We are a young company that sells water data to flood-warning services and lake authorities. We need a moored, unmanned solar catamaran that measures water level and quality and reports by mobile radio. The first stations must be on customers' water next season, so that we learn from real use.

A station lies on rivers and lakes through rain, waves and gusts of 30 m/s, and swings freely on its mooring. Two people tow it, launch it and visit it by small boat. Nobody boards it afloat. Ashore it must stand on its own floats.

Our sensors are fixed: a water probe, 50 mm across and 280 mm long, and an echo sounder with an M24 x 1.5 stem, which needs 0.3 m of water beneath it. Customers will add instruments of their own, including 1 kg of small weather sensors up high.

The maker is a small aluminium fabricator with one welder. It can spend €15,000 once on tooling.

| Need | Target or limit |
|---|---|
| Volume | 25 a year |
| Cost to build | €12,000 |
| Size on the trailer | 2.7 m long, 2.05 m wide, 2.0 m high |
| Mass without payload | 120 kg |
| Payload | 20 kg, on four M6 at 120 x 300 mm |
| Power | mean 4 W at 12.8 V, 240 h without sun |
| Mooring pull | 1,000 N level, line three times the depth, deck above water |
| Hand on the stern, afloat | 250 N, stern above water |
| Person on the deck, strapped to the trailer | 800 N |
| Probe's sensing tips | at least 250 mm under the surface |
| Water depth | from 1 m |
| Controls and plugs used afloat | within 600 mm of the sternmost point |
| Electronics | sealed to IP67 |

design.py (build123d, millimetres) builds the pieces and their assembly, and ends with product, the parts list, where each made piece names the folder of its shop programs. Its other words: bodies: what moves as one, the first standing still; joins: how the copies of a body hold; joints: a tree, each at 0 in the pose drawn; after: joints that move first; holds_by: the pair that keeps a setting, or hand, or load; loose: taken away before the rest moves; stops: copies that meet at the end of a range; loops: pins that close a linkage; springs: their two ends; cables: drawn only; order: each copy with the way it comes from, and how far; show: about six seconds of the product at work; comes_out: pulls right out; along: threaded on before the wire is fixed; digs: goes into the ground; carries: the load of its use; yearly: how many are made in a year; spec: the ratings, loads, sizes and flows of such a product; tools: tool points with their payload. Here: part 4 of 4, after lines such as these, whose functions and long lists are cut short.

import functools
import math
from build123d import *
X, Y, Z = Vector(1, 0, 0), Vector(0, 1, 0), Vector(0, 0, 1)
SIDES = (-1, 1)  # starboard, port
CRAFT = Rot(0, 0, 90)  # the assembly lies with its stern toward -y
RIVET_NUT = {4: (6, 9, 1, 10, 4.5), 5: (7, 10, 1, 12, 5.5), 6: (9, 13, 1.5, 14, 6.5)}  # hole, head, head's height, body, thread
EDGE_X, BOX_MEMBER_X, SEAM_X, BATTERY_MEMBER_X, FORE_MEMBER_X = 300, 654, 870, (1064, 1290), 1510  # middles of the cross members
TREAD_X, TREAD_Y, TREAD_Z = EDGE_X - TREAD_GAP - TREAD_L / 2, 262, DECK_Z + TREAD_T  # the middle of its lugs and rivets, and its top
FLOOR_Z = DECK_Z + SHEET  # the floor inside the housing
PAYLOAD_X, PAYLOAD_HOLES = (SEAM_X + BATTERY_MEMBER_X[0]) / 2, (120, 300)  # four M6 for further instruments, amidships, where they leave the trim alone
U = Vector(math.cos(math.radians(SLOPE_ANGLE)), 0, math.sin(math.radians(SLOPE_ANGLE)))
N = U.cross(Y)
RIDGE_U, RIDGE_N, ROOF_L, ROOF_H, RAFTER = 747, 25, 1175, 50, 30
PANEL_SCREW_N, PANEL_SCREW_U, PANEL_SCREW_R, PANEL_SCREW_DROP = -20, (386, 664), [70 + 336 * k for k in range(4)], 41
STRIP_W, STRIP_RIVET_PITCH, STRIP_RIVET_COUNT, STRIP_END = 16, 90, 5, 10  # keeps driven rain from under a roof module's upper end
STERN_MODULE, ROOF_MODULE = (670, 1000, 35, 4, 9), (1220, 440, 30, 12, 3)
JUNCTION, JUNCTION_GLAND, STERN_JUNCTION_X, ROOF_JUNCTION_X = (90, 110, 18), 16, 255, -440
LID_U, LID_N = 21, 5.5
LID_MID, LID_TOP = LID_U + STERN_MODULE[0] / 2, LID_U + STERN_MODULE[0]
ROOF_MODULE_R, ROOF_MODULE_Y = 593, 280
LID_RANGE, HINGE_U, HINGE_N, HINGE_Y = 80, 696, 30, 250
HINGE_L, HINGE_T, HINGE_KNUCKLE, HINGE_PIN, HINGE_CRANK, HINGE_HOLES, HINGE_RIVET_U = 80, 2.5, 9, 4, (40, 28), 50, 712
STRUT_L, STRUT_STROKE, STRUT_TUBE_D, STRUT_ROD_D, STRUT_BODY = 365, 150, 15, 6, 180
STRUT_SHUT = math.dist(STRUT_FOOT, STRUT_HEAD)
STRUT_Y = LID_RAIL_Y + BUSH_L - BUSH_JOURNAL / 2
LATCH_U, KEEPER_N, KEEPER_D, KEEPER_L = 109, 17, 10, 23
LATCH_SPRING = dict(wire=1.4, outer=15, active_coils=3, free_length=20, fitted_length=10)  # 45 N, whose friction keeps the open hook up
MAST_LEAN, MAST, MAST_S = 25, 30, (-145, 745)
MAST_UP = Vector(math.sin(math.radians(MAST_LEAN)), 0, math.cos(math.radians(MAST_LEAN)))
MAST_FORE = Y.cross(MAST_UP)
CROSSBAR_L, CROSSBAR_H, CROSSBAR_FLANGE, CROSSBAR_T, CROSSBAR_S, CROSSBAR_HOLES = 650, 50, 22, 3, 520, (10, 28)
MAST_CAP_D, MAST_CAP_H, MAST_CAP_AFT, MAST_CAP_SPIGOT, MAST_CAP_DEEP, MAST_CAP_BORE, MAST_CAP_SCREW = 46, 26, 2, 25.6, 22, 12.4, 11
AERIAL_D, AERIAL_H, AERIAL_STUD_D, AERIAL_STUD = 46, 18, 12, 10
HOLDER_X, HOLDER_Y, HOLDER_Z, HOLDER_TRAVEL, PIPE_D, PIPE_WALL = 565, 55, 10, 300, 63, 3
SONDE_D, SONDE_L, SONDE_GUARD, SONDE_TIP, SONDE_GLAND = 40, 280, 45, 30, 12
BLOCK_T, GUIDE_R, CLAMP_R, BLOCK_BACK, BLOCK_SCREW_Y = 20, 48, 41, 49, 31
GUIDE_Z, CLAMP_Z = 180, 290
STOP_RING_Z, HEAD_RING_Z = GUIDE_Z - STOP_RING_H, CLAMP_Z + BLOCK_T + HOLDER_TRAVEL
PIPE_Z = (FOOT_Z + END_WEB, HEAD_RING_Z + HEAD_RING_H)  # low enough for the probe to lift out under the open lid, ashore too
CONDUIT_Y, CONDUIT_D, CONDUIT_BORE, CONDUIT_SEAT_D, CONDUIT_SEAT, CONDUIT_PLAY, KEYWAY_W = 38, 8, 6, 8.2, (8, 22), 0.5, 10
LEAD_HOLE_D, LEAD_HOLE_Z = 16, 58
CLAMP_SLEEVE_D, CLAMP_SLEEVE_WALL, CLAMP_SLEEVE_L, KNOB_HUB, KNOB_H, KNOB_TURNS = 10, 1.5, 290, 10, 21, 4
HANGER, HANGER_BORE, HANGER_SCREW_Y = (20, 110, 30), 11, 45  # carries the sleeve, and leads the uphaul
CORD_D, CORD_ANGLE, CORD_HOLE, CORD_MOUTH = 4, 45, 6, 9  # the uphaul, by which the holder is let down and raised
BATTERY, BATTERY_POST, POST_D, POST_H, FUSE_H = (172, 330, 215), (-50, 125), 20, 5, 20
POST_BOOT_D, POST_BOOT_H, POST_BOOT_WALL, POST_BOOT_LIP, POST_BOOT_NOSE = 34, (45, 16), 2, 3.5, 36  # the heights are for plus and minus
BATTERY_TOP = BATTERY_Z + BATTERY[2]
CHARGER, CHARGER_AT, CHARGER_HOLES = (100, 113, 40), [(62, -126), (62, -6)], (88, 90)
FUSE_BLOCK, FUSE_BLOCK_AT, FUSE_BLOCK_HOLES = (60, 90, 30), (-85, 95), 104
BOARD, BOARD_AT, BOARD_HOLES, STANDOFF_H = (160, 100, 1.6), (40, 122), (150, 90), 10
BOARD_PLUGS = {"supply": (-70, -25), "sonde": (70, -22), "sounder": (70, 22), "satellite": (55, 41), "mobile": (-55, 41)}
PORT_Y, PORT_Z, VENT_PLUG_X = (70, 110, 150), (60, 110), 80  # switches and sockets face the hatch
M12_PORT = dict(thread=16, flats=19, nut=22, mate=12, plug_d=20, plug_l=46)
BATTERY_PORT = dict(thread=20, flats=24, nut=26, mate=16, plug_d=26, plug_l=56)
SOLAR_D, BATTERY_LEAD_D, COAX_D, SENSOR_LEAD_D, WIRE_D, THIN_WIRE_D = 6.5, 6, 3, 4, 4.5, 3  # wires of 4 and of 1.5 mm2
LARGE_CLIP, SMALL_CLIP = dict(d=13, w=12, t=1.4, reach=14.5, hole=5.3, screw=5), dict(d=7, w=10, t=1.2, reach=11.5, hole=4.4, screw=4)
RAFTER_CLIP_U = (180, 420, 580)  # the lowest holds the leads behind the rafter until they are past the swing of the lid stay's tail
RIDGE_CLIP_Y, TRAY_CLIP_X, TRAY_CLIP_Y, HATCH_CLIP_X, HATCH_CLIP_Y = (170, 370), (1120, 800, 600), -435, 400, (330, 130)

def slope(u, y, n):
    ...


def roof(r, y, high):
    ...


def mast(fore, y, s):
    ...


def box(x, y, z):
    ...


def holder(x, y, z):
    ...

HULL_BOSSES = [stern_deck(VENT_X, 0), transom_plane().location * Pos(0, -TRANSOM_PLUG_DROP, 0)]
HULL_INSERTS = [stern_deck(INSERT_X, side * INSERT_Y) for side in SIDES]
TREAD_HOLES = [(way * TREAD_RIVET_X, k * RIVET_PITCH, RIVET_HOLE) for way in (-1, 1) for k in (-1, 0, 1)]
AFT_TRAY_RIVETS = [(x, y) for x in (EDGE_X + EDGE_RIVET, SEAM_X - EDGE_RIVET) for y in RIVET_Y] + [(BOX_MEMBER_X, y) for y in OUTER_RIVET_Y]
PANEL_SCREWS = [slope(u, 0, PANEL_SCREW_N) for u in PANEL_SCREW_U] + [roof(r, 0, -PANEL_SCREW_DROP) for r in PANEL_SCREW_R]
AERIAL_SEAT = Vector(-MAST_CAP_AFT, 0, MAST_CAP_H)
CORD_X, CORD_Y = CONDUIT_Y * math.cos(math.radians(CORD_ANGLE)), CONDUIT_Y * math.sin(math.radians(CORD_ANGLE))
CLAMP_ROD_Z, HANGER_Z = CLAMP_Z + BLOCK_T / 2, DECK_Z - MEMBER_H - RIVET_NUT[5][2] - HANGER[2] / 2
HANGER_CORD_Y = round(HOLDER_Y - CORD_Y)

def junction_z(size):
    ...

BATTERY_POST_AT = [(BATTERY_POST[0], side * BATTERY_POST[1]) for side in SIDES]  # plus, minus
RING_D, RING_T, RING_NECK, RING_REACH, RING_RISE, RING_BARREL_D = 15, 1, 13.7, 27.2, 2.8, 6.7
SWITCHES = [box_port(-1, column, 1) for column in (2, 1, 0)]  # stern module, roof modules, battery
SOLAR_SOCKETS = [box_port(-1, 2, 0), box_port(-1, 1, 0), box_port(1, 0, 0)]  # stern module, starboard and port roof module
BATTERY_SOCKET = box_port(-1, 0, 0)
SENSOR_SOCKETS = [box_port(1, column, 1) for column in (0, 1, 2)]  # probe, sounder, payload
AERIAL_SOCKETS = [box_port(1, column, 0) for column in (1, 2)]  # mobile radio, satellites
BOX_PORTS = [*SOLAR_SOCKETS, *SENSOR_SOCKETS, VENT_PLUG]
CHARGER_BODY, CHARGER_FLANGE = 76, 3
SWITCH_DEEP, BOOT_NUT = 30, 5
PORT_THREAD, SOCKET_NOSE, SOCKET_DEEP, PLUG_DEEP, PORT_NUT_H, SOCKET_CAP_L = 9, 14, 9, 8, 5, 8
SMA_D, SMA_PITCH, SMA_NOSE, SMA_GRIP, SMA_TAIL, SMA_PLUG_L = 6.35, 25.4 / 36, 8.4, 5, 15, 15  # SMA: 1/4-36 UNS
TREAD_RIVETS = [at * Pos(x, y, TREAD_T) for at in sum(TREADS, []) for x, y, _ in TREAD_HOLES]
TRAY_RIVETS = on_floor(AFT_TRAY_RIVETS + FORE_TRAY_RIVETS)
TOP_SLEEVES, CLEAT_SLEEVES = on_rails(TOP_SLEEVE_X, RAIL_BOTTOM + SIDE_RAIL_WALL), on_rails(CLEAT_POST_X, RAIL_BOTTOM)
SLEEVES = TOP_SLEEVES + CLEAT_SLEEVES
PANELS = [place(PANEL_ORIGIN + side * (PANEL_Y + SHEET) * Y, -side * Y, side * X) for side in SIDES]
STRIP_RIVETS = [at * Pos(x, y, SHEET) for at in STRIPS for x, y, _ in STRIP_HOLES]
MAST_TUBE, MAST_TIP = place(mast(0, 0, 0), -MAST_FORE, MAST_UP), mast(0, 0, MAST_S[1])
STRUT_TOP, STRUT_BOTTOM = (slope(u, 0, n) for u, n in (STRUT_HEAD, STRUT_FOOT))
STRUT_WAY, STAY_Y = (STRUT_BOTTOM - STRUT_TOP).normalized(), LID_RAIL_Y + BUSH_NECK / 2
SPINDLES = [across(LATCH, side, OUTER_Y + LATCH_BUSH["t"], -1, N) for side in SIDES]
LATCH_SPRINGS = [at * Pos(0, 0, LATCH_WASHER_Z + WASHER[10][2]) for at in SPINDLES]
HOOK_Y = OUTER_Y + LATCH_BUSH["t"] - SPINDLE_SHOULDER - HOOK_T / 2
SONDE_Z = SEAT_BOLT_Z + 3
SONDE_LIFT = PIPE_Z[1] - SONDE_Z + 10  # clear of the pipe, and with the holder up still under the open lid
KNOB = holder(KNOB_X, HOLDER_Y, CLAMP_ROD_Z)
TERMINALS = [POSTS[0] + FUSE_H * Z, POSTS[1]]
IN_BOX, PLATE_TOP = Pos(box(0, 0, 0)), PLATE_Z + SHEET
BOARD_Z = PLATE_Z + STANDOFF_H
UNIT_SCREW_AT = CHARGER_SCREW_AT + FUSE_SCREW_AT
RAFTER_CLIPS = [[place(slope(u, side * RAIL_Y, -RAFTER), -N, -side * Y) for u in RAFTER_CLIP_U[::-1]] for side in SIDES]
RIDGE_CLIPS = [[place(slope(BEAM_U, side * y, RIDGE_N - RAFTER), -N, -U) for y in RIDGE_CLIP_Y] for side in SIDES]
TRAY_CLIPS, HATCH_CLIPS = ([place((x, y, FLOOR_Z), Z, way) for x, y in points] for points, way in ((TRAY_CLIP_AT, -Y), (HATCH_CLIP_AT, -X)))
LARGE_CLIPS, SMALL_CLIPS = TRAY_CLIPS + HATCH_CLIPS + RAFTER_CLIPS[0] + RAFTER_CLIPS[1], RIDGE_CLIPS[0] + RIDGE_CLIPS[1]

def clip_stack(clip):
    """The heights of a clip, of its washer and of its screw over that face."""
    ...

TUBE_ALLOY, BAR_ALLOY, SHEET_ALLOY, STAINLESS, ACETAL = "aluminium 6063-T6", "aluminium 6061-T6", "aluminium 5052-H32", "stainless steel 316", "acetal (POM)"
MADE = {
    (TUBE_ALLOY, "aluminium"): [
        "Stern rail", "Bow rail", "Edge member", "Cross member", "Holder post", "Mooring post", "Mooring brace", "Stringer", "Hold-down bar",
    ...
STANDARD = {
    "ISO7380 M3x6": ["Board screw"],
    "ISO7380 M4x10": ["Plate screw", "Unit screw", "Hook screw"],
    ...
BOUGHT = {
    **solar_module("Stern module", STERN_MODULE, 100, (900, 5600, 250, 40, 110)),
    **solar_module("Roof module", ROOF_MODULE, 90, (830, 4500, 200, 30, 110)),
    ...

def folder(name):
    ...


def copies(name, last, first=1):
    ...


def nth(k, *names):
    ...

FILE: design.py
def xyz(point):
    """A point or a direction of the craft, in the frame of the assembly."""
    return [round(v, 6) for v in (CRAFT * Pos(Vector(point))).position]


def put(names, way=Z, travel=60):
    return {"put": names, "from": xyz(way), "travel": travel}


def thread_in(names, *moves):
    """A step along several straight moves, from the place outward."""
    return {"put": names, "path": [xyz(move) for move in moves]}


def sides(name, each=1, way=1, travel=60, first=1):
    """Two steps: the starboard copies from starboard and the port ones from port, or with way -1 from inboard."""
    return [put(copies(name, first + (k + 1) * each - 1, first + k * each), way * side * Y, travel) for k, side in enumerate(SIDES)]


def from_inside(name, side, inboard):
    """Reaches a steep rafter's inner face through the housing's open side."""
    return thread_in([name], -side * inboard * Y, 130 * X, side * 100 * Y)


def panel_steps(k):
    """A side panel is lowered onto its foot bolts while it leans outward, and then swung in over the latch's head."""
    side, name = SIDES[k], f"side panel {k + 1}"
    lean = {"at": xyz(PANELS[k].position), "axis": xyz(-side * X), "angle": 10}
    return [
        {"group": name, "steps": [{"put": [SIDE_PANELS[k]]}, put(copies("Panel grommet", 2 * k + 2, 2 * k + 1), -Z, 10)]},
        {**thread_in([f"@{name}"], 20 * Z, side * 60 * Y), "turn": lean},
    ]


def group(name, steps, way=Z, travel=300):
    return [{"group": name, "steps": steps}, put([f"@{name}"], way, travel)]


MODULE_PARTS = ("frame", "glass", "cells", "busbars", "junction box")
STERN_MODULE_COPIES = [f"Stern module {part}-1" for part in MODULE_PARTS]
RAILS, STEEP_RAFTERS, ROOF_RAFTERS, SIDE_PANELS, LID_RAIL_COPIES = (
    [f"{side} {name}-1" for side in ("Starboard", "Port")] for name in ("rail", "steep rafter", "roof rafter", "side panel", "lid rail")
)
TREAD_PLATES = [*copies("Right tread plate", 2), *copies("Left tread plate", 2)]
MEMBERS = [*copies("Edge member", 3), *copies("Cross member", 4)]
HOLDER_COPIES = [*nth(1, "Holder pipe", "Holder foot", "Seat bolt", "Seat nut", "Echo sounder", "Lead conduit", "Stop ring", "Head ring"), *copies("Stop ring screw", 4)]
PANEL_POINTS = len(PANEL_SCREWS)

WELDS = [
    *[(rail, other) for rail in RAILS for other in ["Stern rail-1", "Bow rail-1", *MEMBERS]],
    *[(f"Stringer-{k + 1}", other) for k in range(4) for other in (("Stern rail-1", "Bow rail-1")[k // 2], MEMBERS[k // 2])],
    *[(f"Crush sleeve-{k + 1}", RAILS[at.position.Y > 0]) for k, at in enumerate(SLEEVES)],
    ("Holder post-1", "Cross member-1"), *zip(copies("Stay post", 2), STEEP_RAFTERS),
    *[(f"Mooring post-{k}", other) for k in (1, 2) for other in ("Cross member-3", *nth(k, "Mooring brace", "Eye sleeve"))], *[(name, "Cross member-2") for name in copies("Mooring brace", 2)],
    *[(f"Cleat post-{k + 1}", f"Cleat bar-{k // 2 + 1}") for k in range(8)],
    *[(f"Hull-{k // 2 + 1}", f"Plug boss-{k + 1}") for k in range(4)],
    *[(ROOF_RAFTERS[k], other) for k in (0, 1) for other in ("Ridge beam-1", "Eave beam-1", STEEP_RAFTERS[k], f"Fore post-{k + 1}")],
    *[(f"Foot plate-{k + 1}", other) for k, other in enumerate(STEEP_RAFTERS + copies("Fore post", 2))],
    *[("Roof channel-1", beam) for beam in ("Ridge beam-1", "Eave beam-1")],
    *[(name, other) for name in copies("Mast cheek", 2) for other in ("Ridge beam-1", "Mast socket-1")],
]
CRIMPS = [
    *[(f"Hull insert-{k + 1}", f"Hull-{k // 2 + 1}") for k in range(4)],
    *[(f"Roof rivet nut-{k + 1}", f"Roof module frame-{k // 4 + 1}") for k in range(8)],
    *[(name, "Stern module frame-1") for name in copies("Lid rivet nut", 8)],
    *[(f"Panel rivet nut-{s * PANEL_POINTS + k + 1}", (STEEP_RAFTERS if k < len(PANEL_SCREW_U) else ROOF_RAFTERS)[s]) for s in (0, 1) for k in range(PANEL_POINTS)],
    *[(name, "Fore tray-1") for name in copies("Payload rivet nut", 4)], *[(name, "Mast-1") for name in copies("Crossbar rivet nut", 2) + copies("Mast foot rivet nut", 2)],
    *zip(copies("Large clip rivet nut", len(LARGE_CLIPS)), ["Fore tray-1", *4 * ["Aft tray-1"], *[rafter for rafter in STEEP_RAFTERS for _ in RAFTER_CLIP_U]]),
    *[(name, "Ridge beam-1") for name in copies("Small clip rivet nut", 4)], *[(name, "Edge member-1") for name in copies("Hanger rivet nut", 2)],
]
PRESSED = [
    *zip(copies("Stop pin", 2), STEEP_RAFTERS), *zip(copies("Latch bush", 4), 2 * STEEP_RAFTERS), *zip(copies("Cap pin", 4), copies("Clamp cap", 4)),
    *[(name, "Mounting plate-1") for name in copies("Clinch nut", len(UNIT_SCREW_AT)) + copies("Standoff", 4)], ("Plus boot-1", "Battery-1"), ("Minus boot-1", "Battery-1"),
]
MODULES = [("Stern module", 1), ("Roof module", 1), ("Roof module", 2)]
GLUED = [
    ("Boarding mark-1", "Stern rail-1"), ("Aerial-1", "Mast cap-1"), ("Battery mat-1", "Battery cradle-1"), *zip(copies("Lid seal", 2), STEEP_RAFTERS), *[(name, "Roof channel-1") for name in copies("Roof seal", 2)],
    *[nth(k, f"{module} {part}", f"{module} glass") for module, k in MODULES for part in ("frame", "cells", "junction box")],
]
RIVETED = [
    *[(name, TREAD_PLATES[k // len(TREAD_HOLES)]) for k, name in enumerate(copies("Tread rivet", len(TREAD_RIVETS)))],
    *[(name, "Aft tray-1" if k < len(AFT_TRAY_RIVETS) else "Fore tray-1") for k, name in enumerate(copies("Tray rivet", len(TRAY_RIVETS)))],
    *[(name, sheet) for name in copies("Cradle rivet", 4) for sheet in ("Battery cradle-1", "Fore tray-1")],
    *[(name, f"Ridge strip-{k // STRIP_RIVET_COUNT + 1}") for k, name in enumerate(copies("Strip rivet", len(STRIP_RIVETS)))],
]
SOLDERED = [nth(k, f"{module} busbars", f"{module} cells") for module, k in MODULES]


def clip_steps(size, first, last, way):
    return [put(copies(f"{size} clip{part}", last, first), way, 30) for part in (" rivet nut", "", " washer", " screw")]


DECK_STEPS = [
    {"put": RAILS[:1]},
    put(MEMBERS), put(["Stern rail-1"], -X), put(["Bow rail-1"], X), put(RAILS[1:], Y), put(copies("Stringer", 4)), put(["Holder post-1"], -X),
    put(copies("Mooring post", 2), -Z), put(copies("Eye sleeve", 2), -X), put(copies("Mooring brace", 2), -Z),
    put(copies("Crush sleeve", len(TOP_SLEEVES)), Z, 80), put(copies("Crush sleeve", len(SLEEVES), len(TOP_SLEEVES) + 1), -Z, 80),
    # The sheets are laid on the welded frame, and its rivet holes are drilled through theirs.
    put([*TREAD_PLATES, "Aft tray-1", "Fore tray-1"], Z, 100),
    put(copies("Tread rivet", len(TREAD_RIVETS)) + copies("Tray rivet", len(TRAY_RIVETS)) + copies("Payload rivet nut", 4), Z, 20),
    *[step for k in range(4) for step in group(f"cleat {k + 1}", [{"put": [f"Cleat bar-{k + 1}"]}, put([f"Cleat post-{2 * k + 1}"], -X, 100), put([f"Cleat post-{2 * k + 2}"], X, 100)], Z, 40)],
    put(copies("Cleat screw", 8), -Z, 90), put(copies("Mooring eye", 2), X, 70), put(copies("Eye nut", 2), -X, 30), put(copies("Hanger rivet nut", 2), -Z, 20),
    put(["Boarding mark-1"], -X, 20),
    put(["Battery cradle-1"]), put(copies("Cradle rivet", 4), Z, 40), *clip_steps("Large", 1, 5, Z),
]
FLOAT_STEPS = [
    put(["Aft cross tube-1", "Fore cross tube-1"], -Z), put(copies("Clamp cap", 4), -Z), put(copies("Cap pin", 4), -Z, 25), put(copies("Clamp bolt", 8), Z, 90),
    *sides("Collar", 2, travel=360), put(copies("Collar bolt", 4)), put(copies("Collar nut", 4), -Z, 20), *sides("Shim", 2, travel=340), *sides("Spacer", travel=340),
    *sides("Thrust washer", travel=300),
    *[
        step for k, side in enumerate(SIDES) for step in group(f"float {k + 1}", [
            {"put": [f"Hull-{k + 1}"]},
            *[put([f"Plug boss-{2 * k + n}"], seat.z_axis.direction, 20) for n, seat in enumerate(HULL_BOSSES, 1)],
            put(copies("Hull insert", 2 * k + 2, 2 * k + 1), HULL_INSERTS[0].z_axis.direction, 25),
            {"put": [f"Hull foam-{k + 1}"], "in_place": "poured"},
            *[put([f"Hull plug-{2 * k + n}"], seat.z_axis.direction, 20) for n, seat in enumerate(HULL_BOSSES, 1)],
        ], side * Y, 360)
    ],
    *sides("Thrust washer", travel=140, first=3), *sides("Spacer", travel=140, first=3), *sides("Shim", 2, travel=90, first=5), *sides("Collar", 2, travel=90, first=5), put(copies("Collar bolt", 8, 5)),
    *[thread_in(copies("Collar nut", 6 + 2 * k, 5 + 2 * k), -10 * Z, side * 80 * Y) for k, side in enumerate(SIDES)],
]
HOLDER_STEPS = [
    *group("holder", [
        {"put": ["Holder foot-1"]}, put(["Echo sounder-1"], -Z, 30), put(["Lead conduit-1"], Z, 30), put(["Holder pipe-1"], Z, 50), put(["Seat bolt-1"], -X, 110), put(["Seat nut-1"], X, 20),
        put(["Stop ring-1"], Z, 500), put(["Guide block-1"], Z, 480), put(["Clamp block-1"], Z, 370), put(["Head ring-1"], Z, 50),
        put(copies("Stop ring screw", 2), -X, 25), put(copies("Stop ring screw", 4, 3), X, 25),
        put(["Clamp rod-1"], -X), put(["Clamp rod nut-1"], X, 20), put(["Clamp sleeve-1"], -X, 340), put(["Rod hanger-1"], -X, 110),
        put(["Knob washer-1"], -X, 50), put(["Star knob-1"], -X, 50), put(["Clamp rod nut-2"], -X, 20),
    ], -Z, 500),
    put(copies("Block screw", 4), X, 40), put(copies("Hanger washer", 2), -Z, 20), put(copies("Hanger screw", 2), -Z),
]
BOX_STEPS = [
    {"put": ["Box base-1"]},
    *group("plate", [
        {"put": ["Mounting plate-1"]},
        put(copies("Clinch nut", len(UNIT_SCREW_AT)) + copies("Standoff", 4), -Z, 15),
        put([*copies("Charge controller", 2), "Fuse block-1", "Logger board-1"], Z, 30),
        put(copies("Unit screw", len(UNIT_SCREW_AT)) + copies("Board screw", 4)),
    ], Z, 150),
    put(copies("Plate screw", 4), Z, 150),
    thread_in(copies("Aerial socket", 2), 15 * X, 110 * Z), put(copies("Aerial socket nut", 2), -X, 15),
    put([*copies("Solar socket", 3), "Battery socket-1", *copies("Sensor socket", 3)], -X, 20), put(["Box vent-1"], Y, 20),
    *[thread_in([f"Gland nut-{k + 1}"], -15 * at.z_axis.direction, 110 * Z) for k, at in enumerate(BOX_PORTS)], thread_in(["Battery socket nut-1"], 15 * X, 110 * Z),
    thread_in(copies("Isolator switch", 3), 35 * X, 70 * Z), put(copies("Switch boot", 3) + copies("Switch boot nut", 3), -X, 35), put(["Socket cap-1"], -X, 15),
    *group("box cover", [{"put": ["Box lid-1"]}, put(["Box seal-1"], -Z, 10)], Z, 30),
    put(copies("Box lid screw", 4)),
]
POWER_STEPS = [
    *group("box", BOX_STEPS, Z, 200),
    put(copies("Box bolt", 4), Z, 210), thread_in(copies("Box nut", 2), -20 * Z, -50 * X, -80 * Z), put(copies("Box nut", 4, 3), -Z, 70),
    *[step for k in (1, 2) for step in group(f"tie rod {k}", [{"put": [f"Tie rod-{k}"]}, put([f"Tie rod nut-{k + 2}"], -Z, 25)], Z, 30)], put(copies("Tie rod nut", 6, 5), -Z, 40),
    put(["Battery mat-1"]), put(["Battery-1"], Z, 260), put(["Hold-down bar-1"]), put(copies("Tie rod nut", 2), Z, 20),
    put(["Plus post stud-1"], Z, 20), put(["Main fuse-1"], Z, 40), put(["Plus terminal-1", "Minus terminal-1"], Z, 20), put(["Insulating nut-1", "Minus post screw-1"], Z, 25),
    {"put": ["Plus boot-1", "Minus boot-1"], "in_place": "threaded"},
]
HOUSING_STEPS = [
    *group("housing", [
        {"put": ["Ridge beam-1"]},
        put(ROOF_RAFTERS, U), put(["Eave beam-1"], -N), put(STEEP_RAFTERS, -U), put(copies("Fore post", 2), -Z), put(copies("Foot plate", 4), -Z, 20),
        put(["Roof channel-1"], U), put(copies("Mast cheek", 2), -U, 110), put(["Mast socket-1"], MAST_UP, 120), *sides("Stay post"),
        *sides("Panel rivet nut", PANEL_POINTS, travel=20), *sides("Stop pin", travel=55), *sides("Latch bush", travel=15), *sides("Latch bush", way=-1, travel=15, first=3),
        *clip_steps("Large", 6, len(LARGE_CLIPS), -N), *clip_steps("Small", 1, 4, -N), put(copies("Ridge strip", 2), N, 20), put(copies("Strip rivet", len(STRIP_RIVETS)), N, 20),
        put(copies("Hinge fixed leaf", 2) + copies("Hinge lid leaf", 2), -U), put(copies("Hinge rivet", 4), -N, 20), put(copies("Lid seal", 2), N, 20), put(copies("Roof seal", 2), U, 20),
        *[
            step for k in (1, 2) for step in group(f"roof module {k}", [{"put": [f"Roof module {part}-{k}" for part in MODULE_PARTS]}, put(copies("Roof rivet nut", 4 * k, 4 * k - 3), -U, 20)], U, 40)
        ],
        put(copies("Roof screw", 8), -U, 80),
    ], Z, 400),
    put(copies("Foot bolt", 4) + copies("Long foot bolt", 4), -Z, 110), put(copies("Foot nut", 4), Z, 18), put(copies("Foot nut", 8, 5), Z, 36),
    *group("mast", [
        {"put": ["Mast-1"]},
        put([*copies("Crossbar rivet nut", 2), *copies("Mast foot rivet nut", 2), "Grommet-1"], -MAST_FORE, 20), put(["Crossbar-1"], -MAST_FORE, 40), put(copies("Crossbar screw", 2), -MAST_FORE, 30),
        put(["Mast cap-1"], MAST_UP, 40), put(["Cap screw-1"], Y, 20), put(["Aerial-1"], Z, 20),
    ], MAST_UP, 260),
    put(copies("Mast screw", 2), -MAST_FORE, 25), put(["Water probe-1"], Z, SONDE_LIFT),
    # All leads are plugged in from the hatch, with the switches off and the box shut.
    put([*copies("Aerial plug", 2), *copies("Sensor plug", 2), *copies("Solar plug", 3, 2), "Battery plug-1"], -X, 20),
]

LID_STEPS = [
    *group("lid", [
        {"put": STERN_MODULE_COPIES},
        put(copies("Lid rivet nut", 8), -N, 20),
        *[
            step for k, side in enumerate(SIDES, 1) for step in group(f"lid rail {k}", [
                {"put": [LID_RAIL_COPIES[k - 1]]},
                put(nth(k, "Keeper pin", "Lid stay"), side * Y, 20), put(nth(k, "Keeper screw"), -side * Y, 20), put([f"Pivot bush-{k}", f"Pivot bush-{k + 2}"], side * Y, 20),
                put(nth(k, "Gas spring tube", "Gas spring rod"), side * Y, 20), put([f"Pivot washer-{k}", f"Pivot washer-{k + 2}"], side * Y, 10),
                put(nth(k, "Pivot screw"), side * Y, 40), put(nth(k, "Pivot nut"), -side * Y, 20),
            ], -N, 50)
        ],
        put(copies("Lid rail screw", 4), -N, 30),
    ], N, 120),
    *[thread_in(copies("Hinge screw", 2 * k, 2 * k - 1), -150 * N, side * 300 * Y) for k, side in enumerate(SIDES, 1)],
    *sides("Latch spindle", travel=55),
    *[from_inside(f"{name}-{k}", side, 35) for name in ("Stay washer", "Stay post screw") for k, side in enumerate(SIDES, 1)],
    *[from_inside(f"{name}-{k}", side, 20) for name in ("Latch washer", "Latch spring") for k, side in enumerate(SIDES, 1)],
    *[thread_in([f"Latch hook-{k}"], -side * 5 * Y, 25 * U, 130 * X, side * 90 * Y) for k, side in enumerate(SIDES, 1)],
    *[from_inside(f"{name}-{k}", side, 12) for name in ("Hook washer", "Hook screw") for k, side in enumerate(SIDES, 1)],
    thread_in(["Solar plug-1"], -20 * X, -70 * Y, 130 * X, -150 * Y), *panel_steps(0), *panel_steps(1), *sides("Panel screw", PANEL_POINTS, travel=25),
]


def lead(d, *through, finish="black rubber"):
    """A cable through (point, direction), on the frame unless a body comes first."""
    return {"d": d, "finish": finish, "through": [[s[0] if len(s) > 2 else "frame", xyz(s[-2]), xyz(Vector(s[-1]).normalized())] for s in through]}


def pair(d, route):
    """A red and a black wire side by side; route takes -1 for plus and 1 for minus."""
    return [lead(d, *route(pole), finish=colour) for pole, colour in zip(SIDES, POLE_COLOURS)]


def through_clip(at, sizes, way, aside=0):
    return (at * clip_stack(sizes)[0] * Pos(sizes["reach"] + aside, 0, sizes["d"] / 2 + sizes["t"])).position, way


def at_port(at, out, way=1, aside=0):
    """A point on the axis of a socket or switch, so far outside the box's aft wall, heading forward or with way -1 aft."""
    return (IN_BOX * at * Pos(0, 0, out)).position + aside * Y, way * X


def to_plug(at, sizes=M12_PORT, aside=0):
    """A lead runs straight into its plug."""
    return [at_port(at, SOCKET_NOSE + sizes["plug_l"] + straight, 1, aside) for straight in (10, 0)]


def at_switch(k, way, pole=0):
    """Wires arrive at the lower terminals and leave from the upper ones."""
    point, heading = at_port(SWITCHES[k], -SWITCH_DEEP, way, 5 * pole)
    return point + 8 * way * Z, heading


def socket_to_switch(d, socket, k, *between):
    turn = SWITCHES[k].position + Vector(SWITCH_DEEP + 22, 0, -29)
    return pair(d, lambda pole: (at_port(socket, -PORT_THREAD, 1, 0.6 * d * pole), *[(p + 0.6 * d * pole * Z, way) for p, way in between], (box(*turn) + 5 * pole * Y, Z), at_switch(k, -1, pole)))


def at_controller(k, aside, way):
    return box(CHARGER_AT[k][0] - CHARGER_BODY / 2, CHARGER_AT[k][1] + aside, PLATE_TOP + 15), way * X


def at_fuse_block(x, y, way):
    return box(FUSE_BLOCK_AT[0] + x, FUSE_BLOCK_AT[1] + y, PLATE_TOP + FUSE_BLOCK[2]), way * Z


def at_board(name):
    return box(BOARD_AT[0] + BOARD_PLUGS[name][0], BOARD_AT[1] + BOARD_PLUGS[name][1], BOARD_Z + BOARD[2]), -Z


POLE_COLOURS = ("red rubber", "black rubber")
JUNCTION_END, ROOF_JUNCTION_R, ROOF_JUNCTION_HIGH = JUNCTION[1] / 2 + JUNCTION_GLAND, ROOF_MODULE_R + ROOF_JUNCTION_X, RIVET_NUT[6][2] + junction_z(ROOF_MODULE)
STERN_JUNCTION_U, STERN_JUNCTION_N = LID_MID + STERN_JUNCTION_X, LID_N + junction_z(STERN_MODULE)


def battery_lead(k):
    side, socket = SIDES[k], box(*BATTERY_SOCKET.position)
    apart, x = side * (BATTERY_LEAD_D / 2 + 0.1), BATTERY_MEMBER_X[0] - 20 - 6 * side
    clips = [through_clip(at, LARGE_CLIP, -X, apart) for at in TRAY_CLIPS]
    return lead(
        BATTERY_LEAD_D, *[(TERMINALS[k] - out * X + RING_RISE * Z, -X) for out in (RING_REACH, POST_BOOT_NOSE + 5)],
        (Vector(x, BATTERY_POST_AT[k][1] - 40, BATTERY_TOP + 15), -Y), (Vector(x, -BATTERY[1] / 2 - 40, BATTERY_TOP - 20), (0, -1, -1)),
        (Vector(TRAY_CLIP_X[0] + 50 + 4 * side, TRAY_CLIP_Y + 50, FLOOR_Z + 50), (0.3, -1, -1)), *clips, (clips[-1][0] - 170 * X, -X),
        (socket + Vector(-95 - apart, -100, -48), Y), (socket + Vector(-110 + apart, -30, -15), (0, 1, 0.5)), *to_plug(BATTERY_SOCKET, BATTERY_PORT, apart),
        finish=POLE_COLOURS[k],
    )


def down_to_plug(side, socket, aside, aft):
    """Down a steep rafter, inboard under its stay and behind its latch, from port also across the floor, and into a drip loop so far aft of the box."""
    return [
        *[through_clip(at, LARGE_CLIP, -U, aside) for at in RAFTER_CLIPS[side > 0]], (slope(LATCH_U, side * (HOOK_Y - 15 - aside), -RAFTER - 35), -2 * U - side * Y),
        *[through_clip(at, LARGE_CLIP, -Y, -aside) for at in HATCH_CLIPS if side > 0], (box(*socket.position) + Vector(-aft, side * 30, -10), -side * Y),
    ]


def roof_lead(k, aside, aft):
    side, socket = SIDES[k], SOLAR_SOCKETS[k + 1]
    return lead(
        SOLAR_D, (roof(ROOF_JUNCTION_R, side * (ROOF_MODULE_Y + JUNCTION_END), ROOF_JUNCTION_HIGH), side * Y), (roof(ROOF_JUNCTION_R - 10, side * (ROOF_MODULE_Y + JUNCTION_END + 50), -50), -U),
        *down_to_plug(side, socket, aside, aft), *to_plug(socket),
    )


def aerial_lead(k):
    y = SIDES[k] * (COAX_D / 2 + 0.1)
    return lead(
        COAX_D, (MAST_TIP + AERIAL_SEAT - AERIAL_STUD * Z + y * Y, -Z), (mast(0, y, MAST_S[1] - MAST_CAP_SCREW), -MAST_UP),
        *[(mast(0, 5 * y, s), -MAST_UP) for s in (CROSSBAR_S + 60, MAST_S[0])],
        (mast(-30 - y, 60, MAST_S[0] - 40 + y), Y),
        *[through_clip(at, SMALL_CLIP, Y, y) for at in RIDGE_CLIPS[1]], *down_to_plug(1, AERIAL_SOCKETS[k], -SOLAR_D / 2 - y, 55 - 5 * k),
        at_port(AERIAL_SOCKETS[k], SMA_NOSE + SMA_PLUG_L),
    )


def sensor_lead(k, y, *start):
    """Leaves the holder's head in a loop, which is long enough for its travel and to lift the probe out."""
    socket = box(*SENSOR_SOCKETS[k].position)
    return lead(
        SENSOR_LEAD_D, *start, ("holder", holder(0, y, PIPE_Z[1]), Z), (holder(40, y, PIPE_Z[1] + 30), -X),
        (slope(LATCH_U + 100, HOLDER_Y - y - 10, -RAFTER), -U), (socket + Vector(-95 + 5 * k, 25, -10 + 5 * k), -Y), *to_plug(SENSOR_SOCKETS[k]),
    )


def uphaul():
    """A cord, knotted under the stop ring and behind the hanger. Its hand loop hangs beside the knob, and is drawn in as the holder sinks."""
    guide, eye = holder(CORD_X, CORD_Y, GUIDE_Z + BLOCK_T), Vector(EDGE_X, HANGER_CORD_Y, CLAMP_ROD_Z)
    run, face, other = (eye - guide).normalized(), HANGER[0] / 2 * X, -2 * HANGER_CORD_Y * Y
    hand = eye + Vector(-35, 0, -35)
    return lead(
        CORD_D, ("holder", holder(CORD_X, CORD_Y, STOP_RING_Z), Z), (guide, Z), (guide + Vector(-10, 0, 13), run), (eye + face + 20 * X - 4 * Z, run), (eye + face, -X), (eye - face, -X),
        (hand, -Z), (hand - 130 * Z, -Z), (hand - 155 * Z + other / 2, -Y), (hand - 130 * Z + other, Z), (hand + other, Z), (eye - face + other, X), (eye + face + other, X),
        finish="grey plastic",
    )


# Supply rails. Stern module, 18 V 5.6 A: plug 1, isolator 1, controller 1. Roof modules, 18 V 5 A each: plugs 2 and 3, in parallel
# at isolator 2, controller 2. The solar leads have two cores of 1.5 mm2. Battery, 12.8 V, up to 22 A of charge: fuse of 30 A on its
# plus post, leads of 6 mm2, battery plug, isolator 3, fuse block. The block feeds or is fed by controller 1 (15 A), controller 2 (20 A)
# and the logger board (2 A, two cores). The board makes 3.3 V 1.5 A for itself, and switches 12 V 0.2 A to the water probe and the echo
# sounder, which answer on RS-485 through two sensor sockets; the third, capped, is on the sounder's bus, for a payload. The aerial has
# a coaxial lead to the modem and one to the satellite receiver, each through a socket in the box's wall. There is no motor, brake,
# encoder, fan or stop button.
CABLES = [
    lead(
        SOLAR_D, ("lid", slope(STERN_JUNCTION_U, -JUNCTION_END, STERN_JUNCTION_N), -Y), ("lid", slope(STERN_JUNCTION_U, -JUNCTION_END - 30, -10), -N),
        (slope(STERN_JUNCTION_U + 45, -JUNCTION_END - 30, -70), U), through_clip(RIDGE_CLIPS[0][0], SMALL_CLIP, -Y),
        (slope(HINGE_RIVET_U, -HINGE_Y, RIDGE_N - RAFTER - 12), -Y), through_clip(RIDGE_CLIPS[0][1], SMALL_CLIP, -Y), *down_to_plug(-1, SOLAR_SOCKETS[0], -SOLAR_D / 2, 95), *to_plug(SOLAR_SOCKETS[0]),
    ),
    roof_lead(0, SOLAR_D / 2, 105), roof_lead(1, SOLAR_D / 2, 100),
    battery_lead(0), battery_lead(1),
    *socket_to_switch(THIN_WIRE_D, SOLAR_SOCKETS[0], 0), *socket_to_switch(THIN_WIRE_D, SOLAR_SOCKETS[1], 1),
    *socket_to_switch(THIN_WIRE_D, SOLAR_SOCKETS[2], 1, (box(-120, 45, PORT_Z[0]), -Y), (box(-80, -60, PORT_Z[0]), -Y)),
    *socket_to_switch(BATTERY_LEAD_D, BATTERY_SOCKET, 2),
    *[wire for k in (0, 1) for wire in pair(WIRE_D, lambda pole: (at_switch(k, 1, pole), at_controller(k, 4 * pole - 25, 1)))],
    *[wire for k in (0, 1) for wire in pair(WIRE_D, lambda pole: (at_controller(k, 4 * pole + 25, -1), (box(-50 - 20 * k - 3 * pole, 35, 70 + 8 * k), Y), at_fuse_block(-15 * pole, 20 * k - 15, -1)))],
    *pair(BATTERY_LEAD_D, lambda pole: (at_switch(2, 1, pole), (box(FUSE_BLOCK_AT[0] - 8 * pole, 0, PORT_Z[1]), Y), at_fuse_block(-15 * pole, -35, -1))),
    lead(SENSOR_LEAD_D, at_fuse_block(0, 25, 1), at_board("supply")),
    *[lead(SENSOR_LEAD_D, at_port(socket, -PORT_THREAD), at_board(plug)) for socket, plug in zip(SENSOR_SOCKETS, ("sonde", "sounder"))],
    lead(SENSOR_LEAD_D, at_port(SENSOR_SOCKETS[2], -PORT_THREAD), (box(-120, (PORT_Y[1] + PORT_Y[2]) / 2, PORT_Z[1]), -Y), at_port(SENSOR_SOCKETS[1], -PORT_THREAD, -1, SENSOR_LEAD_D)),
    aerial_lead(0), aerial_lead(1),
    *[lead(COAX_D, at_port(socket, -SMA_TAIL), at_board(plug)) for socket, plug in zip(AERIAL_SOCKETS, ("mobile", "satellite"))],
    sensor_lead(0, 0, ("probe", holder(0, 0, SONDE_Z + SONDE_L + SONDE_GLAND), Z)),
    sensor_lead(
        1, CONDUIT_Y, ("holder", holder(0, 0, PIPE_Z[0]), Z), *[("holder", holder(0, y, LEAD_HOLE_Z), -Y) for y in (LEAD_HOLE_Z - PIPE_Z[0], CONDUIT_Y - 13)],
        ("holder", holder(0, CONDUIT_Y, LEAD_HOLE_Z + 13), Z),
    ),
    uphaul(),
]

SIDE_NAMES = ("starboard", "port")
LATCHES_OPEN, CLAMP_OPEN = {f"{side} latch": 90 for side in SIDE_NAMES}, {"holder clamp": 3 * 360}

product = {
    "name": "Solar water-measuring catamaran",
    "yearly": 25,
    "pieces": {
        **{name: {"folder": folder(name), "material": material, "finish": finish} for (material, finish), names in MADE.items() for name in names},
        **{name: {"bought": size, "material": STAINLESS, "finish": "stainless steel"} for size, names in STANDARD.items() for name in names},
        **BOUGHT,
    },
    "bodies": {
        "frame": [],
        "lid": [
            *STERN_MODULE_COPIES, *LID_RAIL_COPIES, *copies("Lid rivet nut", 8), *copies("Lid rail screw", 4), *copies("Hinge screw", 4),
            *[name for k in (1, 2) for name in nth(k, "Hinge lid leaf", "Keeper pin", "Keeper screw", "Pivot bush", "Pivot washer", "Pivot screw", "Pivot nut")],
        ],
        **{f"{side} latch": nth(k, "Latch spindle", "Latch hook", "Hook washer", "Hook screw") for k, side in enumerate(SIDE_NAMES, 1)},
        **{f"{side} spring {part}": nth(k, f"Gas spring {part}") for k, side in enumerate(SIDE_NAMES, 1) for part in ("tube", "rod")},
        **{f"{side} stay": nth(k, "Lid stay") for k, side in enumerate(SIDE_NAMES, 1)},
        "holder": HOLDER_COPIES,
        "probe": ["Water probe-1"],
        "knob": ["Star knob-1"],
    },
    "joins": [[a, b, how] for how, joined in (("weld", WELDS), ("crimp", CRIMPS), ("press", PRESSED), ("glue", GLUED), ("stake", RIVETED), ("solder", SOLDERED)) for a, b in joined],
    "joints": [
        *[
            {"name": f"{side} latch", "type": "hinge", "on": "frame", "moves": f"{side} latch", "at": xyz(SPINDLES[k].position), "axis": xyz(Y), "range": [0, 90], "holds_by": nth(k + 1, "Latch spring", "Latch hook")}
            for k, side in enumerate(SIDE_NAMES)
        ],
        # The gas springs keep the lid up by their push against the stays, and not by friction
        {"name": "lid", "type": "hinge", "on": "frame", "moves": "lid", "at": xyz(slope(HINGE_U, 0, HINGE_N)), "axis": xyz(Y), "range": [0, LID_RANGE], "after": LATCHES_OPEN, "holds_by": nth(1, "Gas spring tube", "Gas spring rod")},
        *[
            joint for side, way in zip(SIDE_NAMES, SIDES) for joint in (
                {"name": f"{side} spring swing", "type": "hinge", "on": "lid", "moves": f"{side} spring tube", "at": xyz(STRUT_TOP + way * STRUT_Y * Y), "axis": xyz(Y)},
                {"name": f"{side} spring stroke", "type": "slide", "on": f"{side} spring tube", "moves": f"{side} spring rod", "at": xyz(STRUT_BOTTOM + way * STRUT_Y * Y), "axis": xyz(STRUT_WAY), "range": [0, STRUT_L - STRUT_SHUT]},
                {"name": f"{side} stay swing", "type": "hinge", "on": "lid", "moves": f"{side} stay", "at": xyz(STRUT_TOP + way * STAY_Y * Y), "axis": xyz(Y)},
            )
        ],
        {"name": "holder clamp", "type": "screw", "on": "frame", "moves": "knob", "at": xyz(KNOB), "axis": xyz(-X), "pitch": 1, "range": [0, KNOB_TURNS * 360]},
        {
            "name": "probe holder", "type": "slide", "on": "frame", "moves": "holder", "at": xyz(holder(0, 0, CLAMP_Z)), "axis": xyz(-Z), "range": [0, HOLDER_TRAVEL],
            "after": CLAMP_OPEN, "holds_by": ["Clamp block-1", "Holder pipe-1"],
        },
        {  # the probe only stands on the seat bolt, with room all round it
            "name": "probe lift", "type": "slide", "on": "holder", "moves": "probe", "at": xyz(holder(0, 0, SONDE_Z + SONDE_L / 2)), "axis": xyz(Z), "range": [0, SONDE_LIFT],
            "after": {**LATCHES_OPEN, "lid": LID_RANGE}, "comes_out": True, "loose": True,
        },
    ],
    "loops": [
        loop for side, way in zip(SIDE_NAMES, SIDES) for loop in (
            {"between": [f"{side} spring rod", "frame"], "at": xyz(STRUT_BOTTOM + way * STRUT_Y * Y), "axis": xyz(Y)},
            {"between": [f"{side} stay", "frame"], "type": "slot", "at": xyz(STRUT_BOTTOM + way * STAY_Y * Y), "axis": xyz(Y), "along": xyz(STRUT_WAY)},
        )
    ],
    "stops": [
        *[{"joint": f"{side} latch", "at": at, "between": nth(k, "Latch hook", other)} for k, side in enumerate(SIDE_NAMES, 1) for at, other in ((0, "Keeper pin"), (90, "Stop pin"))],
        {"joint": "lid", "at": 0, "between": ["Stern module frame-1", "Lid seal-1"]},
        {"joint": "lid", "at": LID_RANGE, "between": ["Lid stay-1", "Pivot bush-3"]},
        {"joint": "holder clamp", "at": KNOB_TURNS * 360, "between": ["Star knob-1", "Clamp rod nut-2"]},
        {"joint": "probe holder", "at": 0, "between": ["Stop ring-1", "Guide block-1"]},
        {"joint": "probe holder", "at": HOLDER_TRAVEL, "between": ["Head ring-1", "Clamp block-1"]},
        {"joint": "probe lift", "at": 0, "between": ["Water probe-1", "Seat bolt-1"]},
    ],
    "springs": [
        {"copy": f"Latch spring-{k}", "from": ["frame", xyz(at.position)], "to": [f"{side} latch", xyz((at * Pos(0, 0, LATCH_SPRING["fitted_length"])).position)]}
        for k, (side, at) in enumerate(zip(SIDE_NAMES, LATCH_SPRINGS), 1)
    ],
    "cables": CABLES,
    "order": DECK_STEPS + HOLDER_STEPS + FLOAT_STEPS + POWER_STEPS + HOUSING_STEPS + LID_STEPS,
    "show": [
        {"move": LATCHES_OPEN, "seconds": 0.3},
        {"move": {"lid": LID_RANGE}, "seconds": 0.9},
        {"move": {"probe lift": SONDE_LIFT}, "seconds": 0.9},
        {"move": {"probe lift": 0}, "seconds": 0.9},
        {"move": CLAMP_OPEN, "seconds": 0.4},
        {"move": {"probe holder": HOLDER_TRAVEL}, "seconds": 0.8},
        {"move": {"probe holder": 0}, "seconds": 0.8},
        {"move": dict.fromkeys(CLAMP_OPEN, 0), "seconds": 0.4},
        {"move": {"lid": 0}, "seconds": 0.9},
        {"move": dict.fromkeys(LATCHES_OPEN, 0), "seconds": 0.3},
    ],
    "digs": [*HOLDER_COPIES, "Water probe-1"],  # with the craft afloat these go below the keels, into the water
    "tools": [{"on": "Fore tray-1", "at": xyz((PAYLOAD_X, 0, FLOOR_Z)), "payload_kg": 20}],
    "carries": [{"on": copies("Payload rivet nut", 4), "newtons": 200}, {"on": TREAD_PLATES[:1], "newtons": 250}],
    "spec": {
        "grams": 102000,
        "volts": 12.8,
        "watts": 4,
        "run_hours": 240,
        "loads": [
            *[{"on": name, "newtons": 530, "way": xyz(Vector(3, 0, -1).normalized())} for name in copies("Mooring eye", 2)],  # 500 N level on each, by a line of three times the depth
            {"on": TREAD_PLATES[0], "newtons": 800, "way": xyz(-Z), "at": xyz((TREAD_X, -TREAD_Y, TREAD_Z))},  # a person, with the craft strapped to its trailer
        ],
    },
}
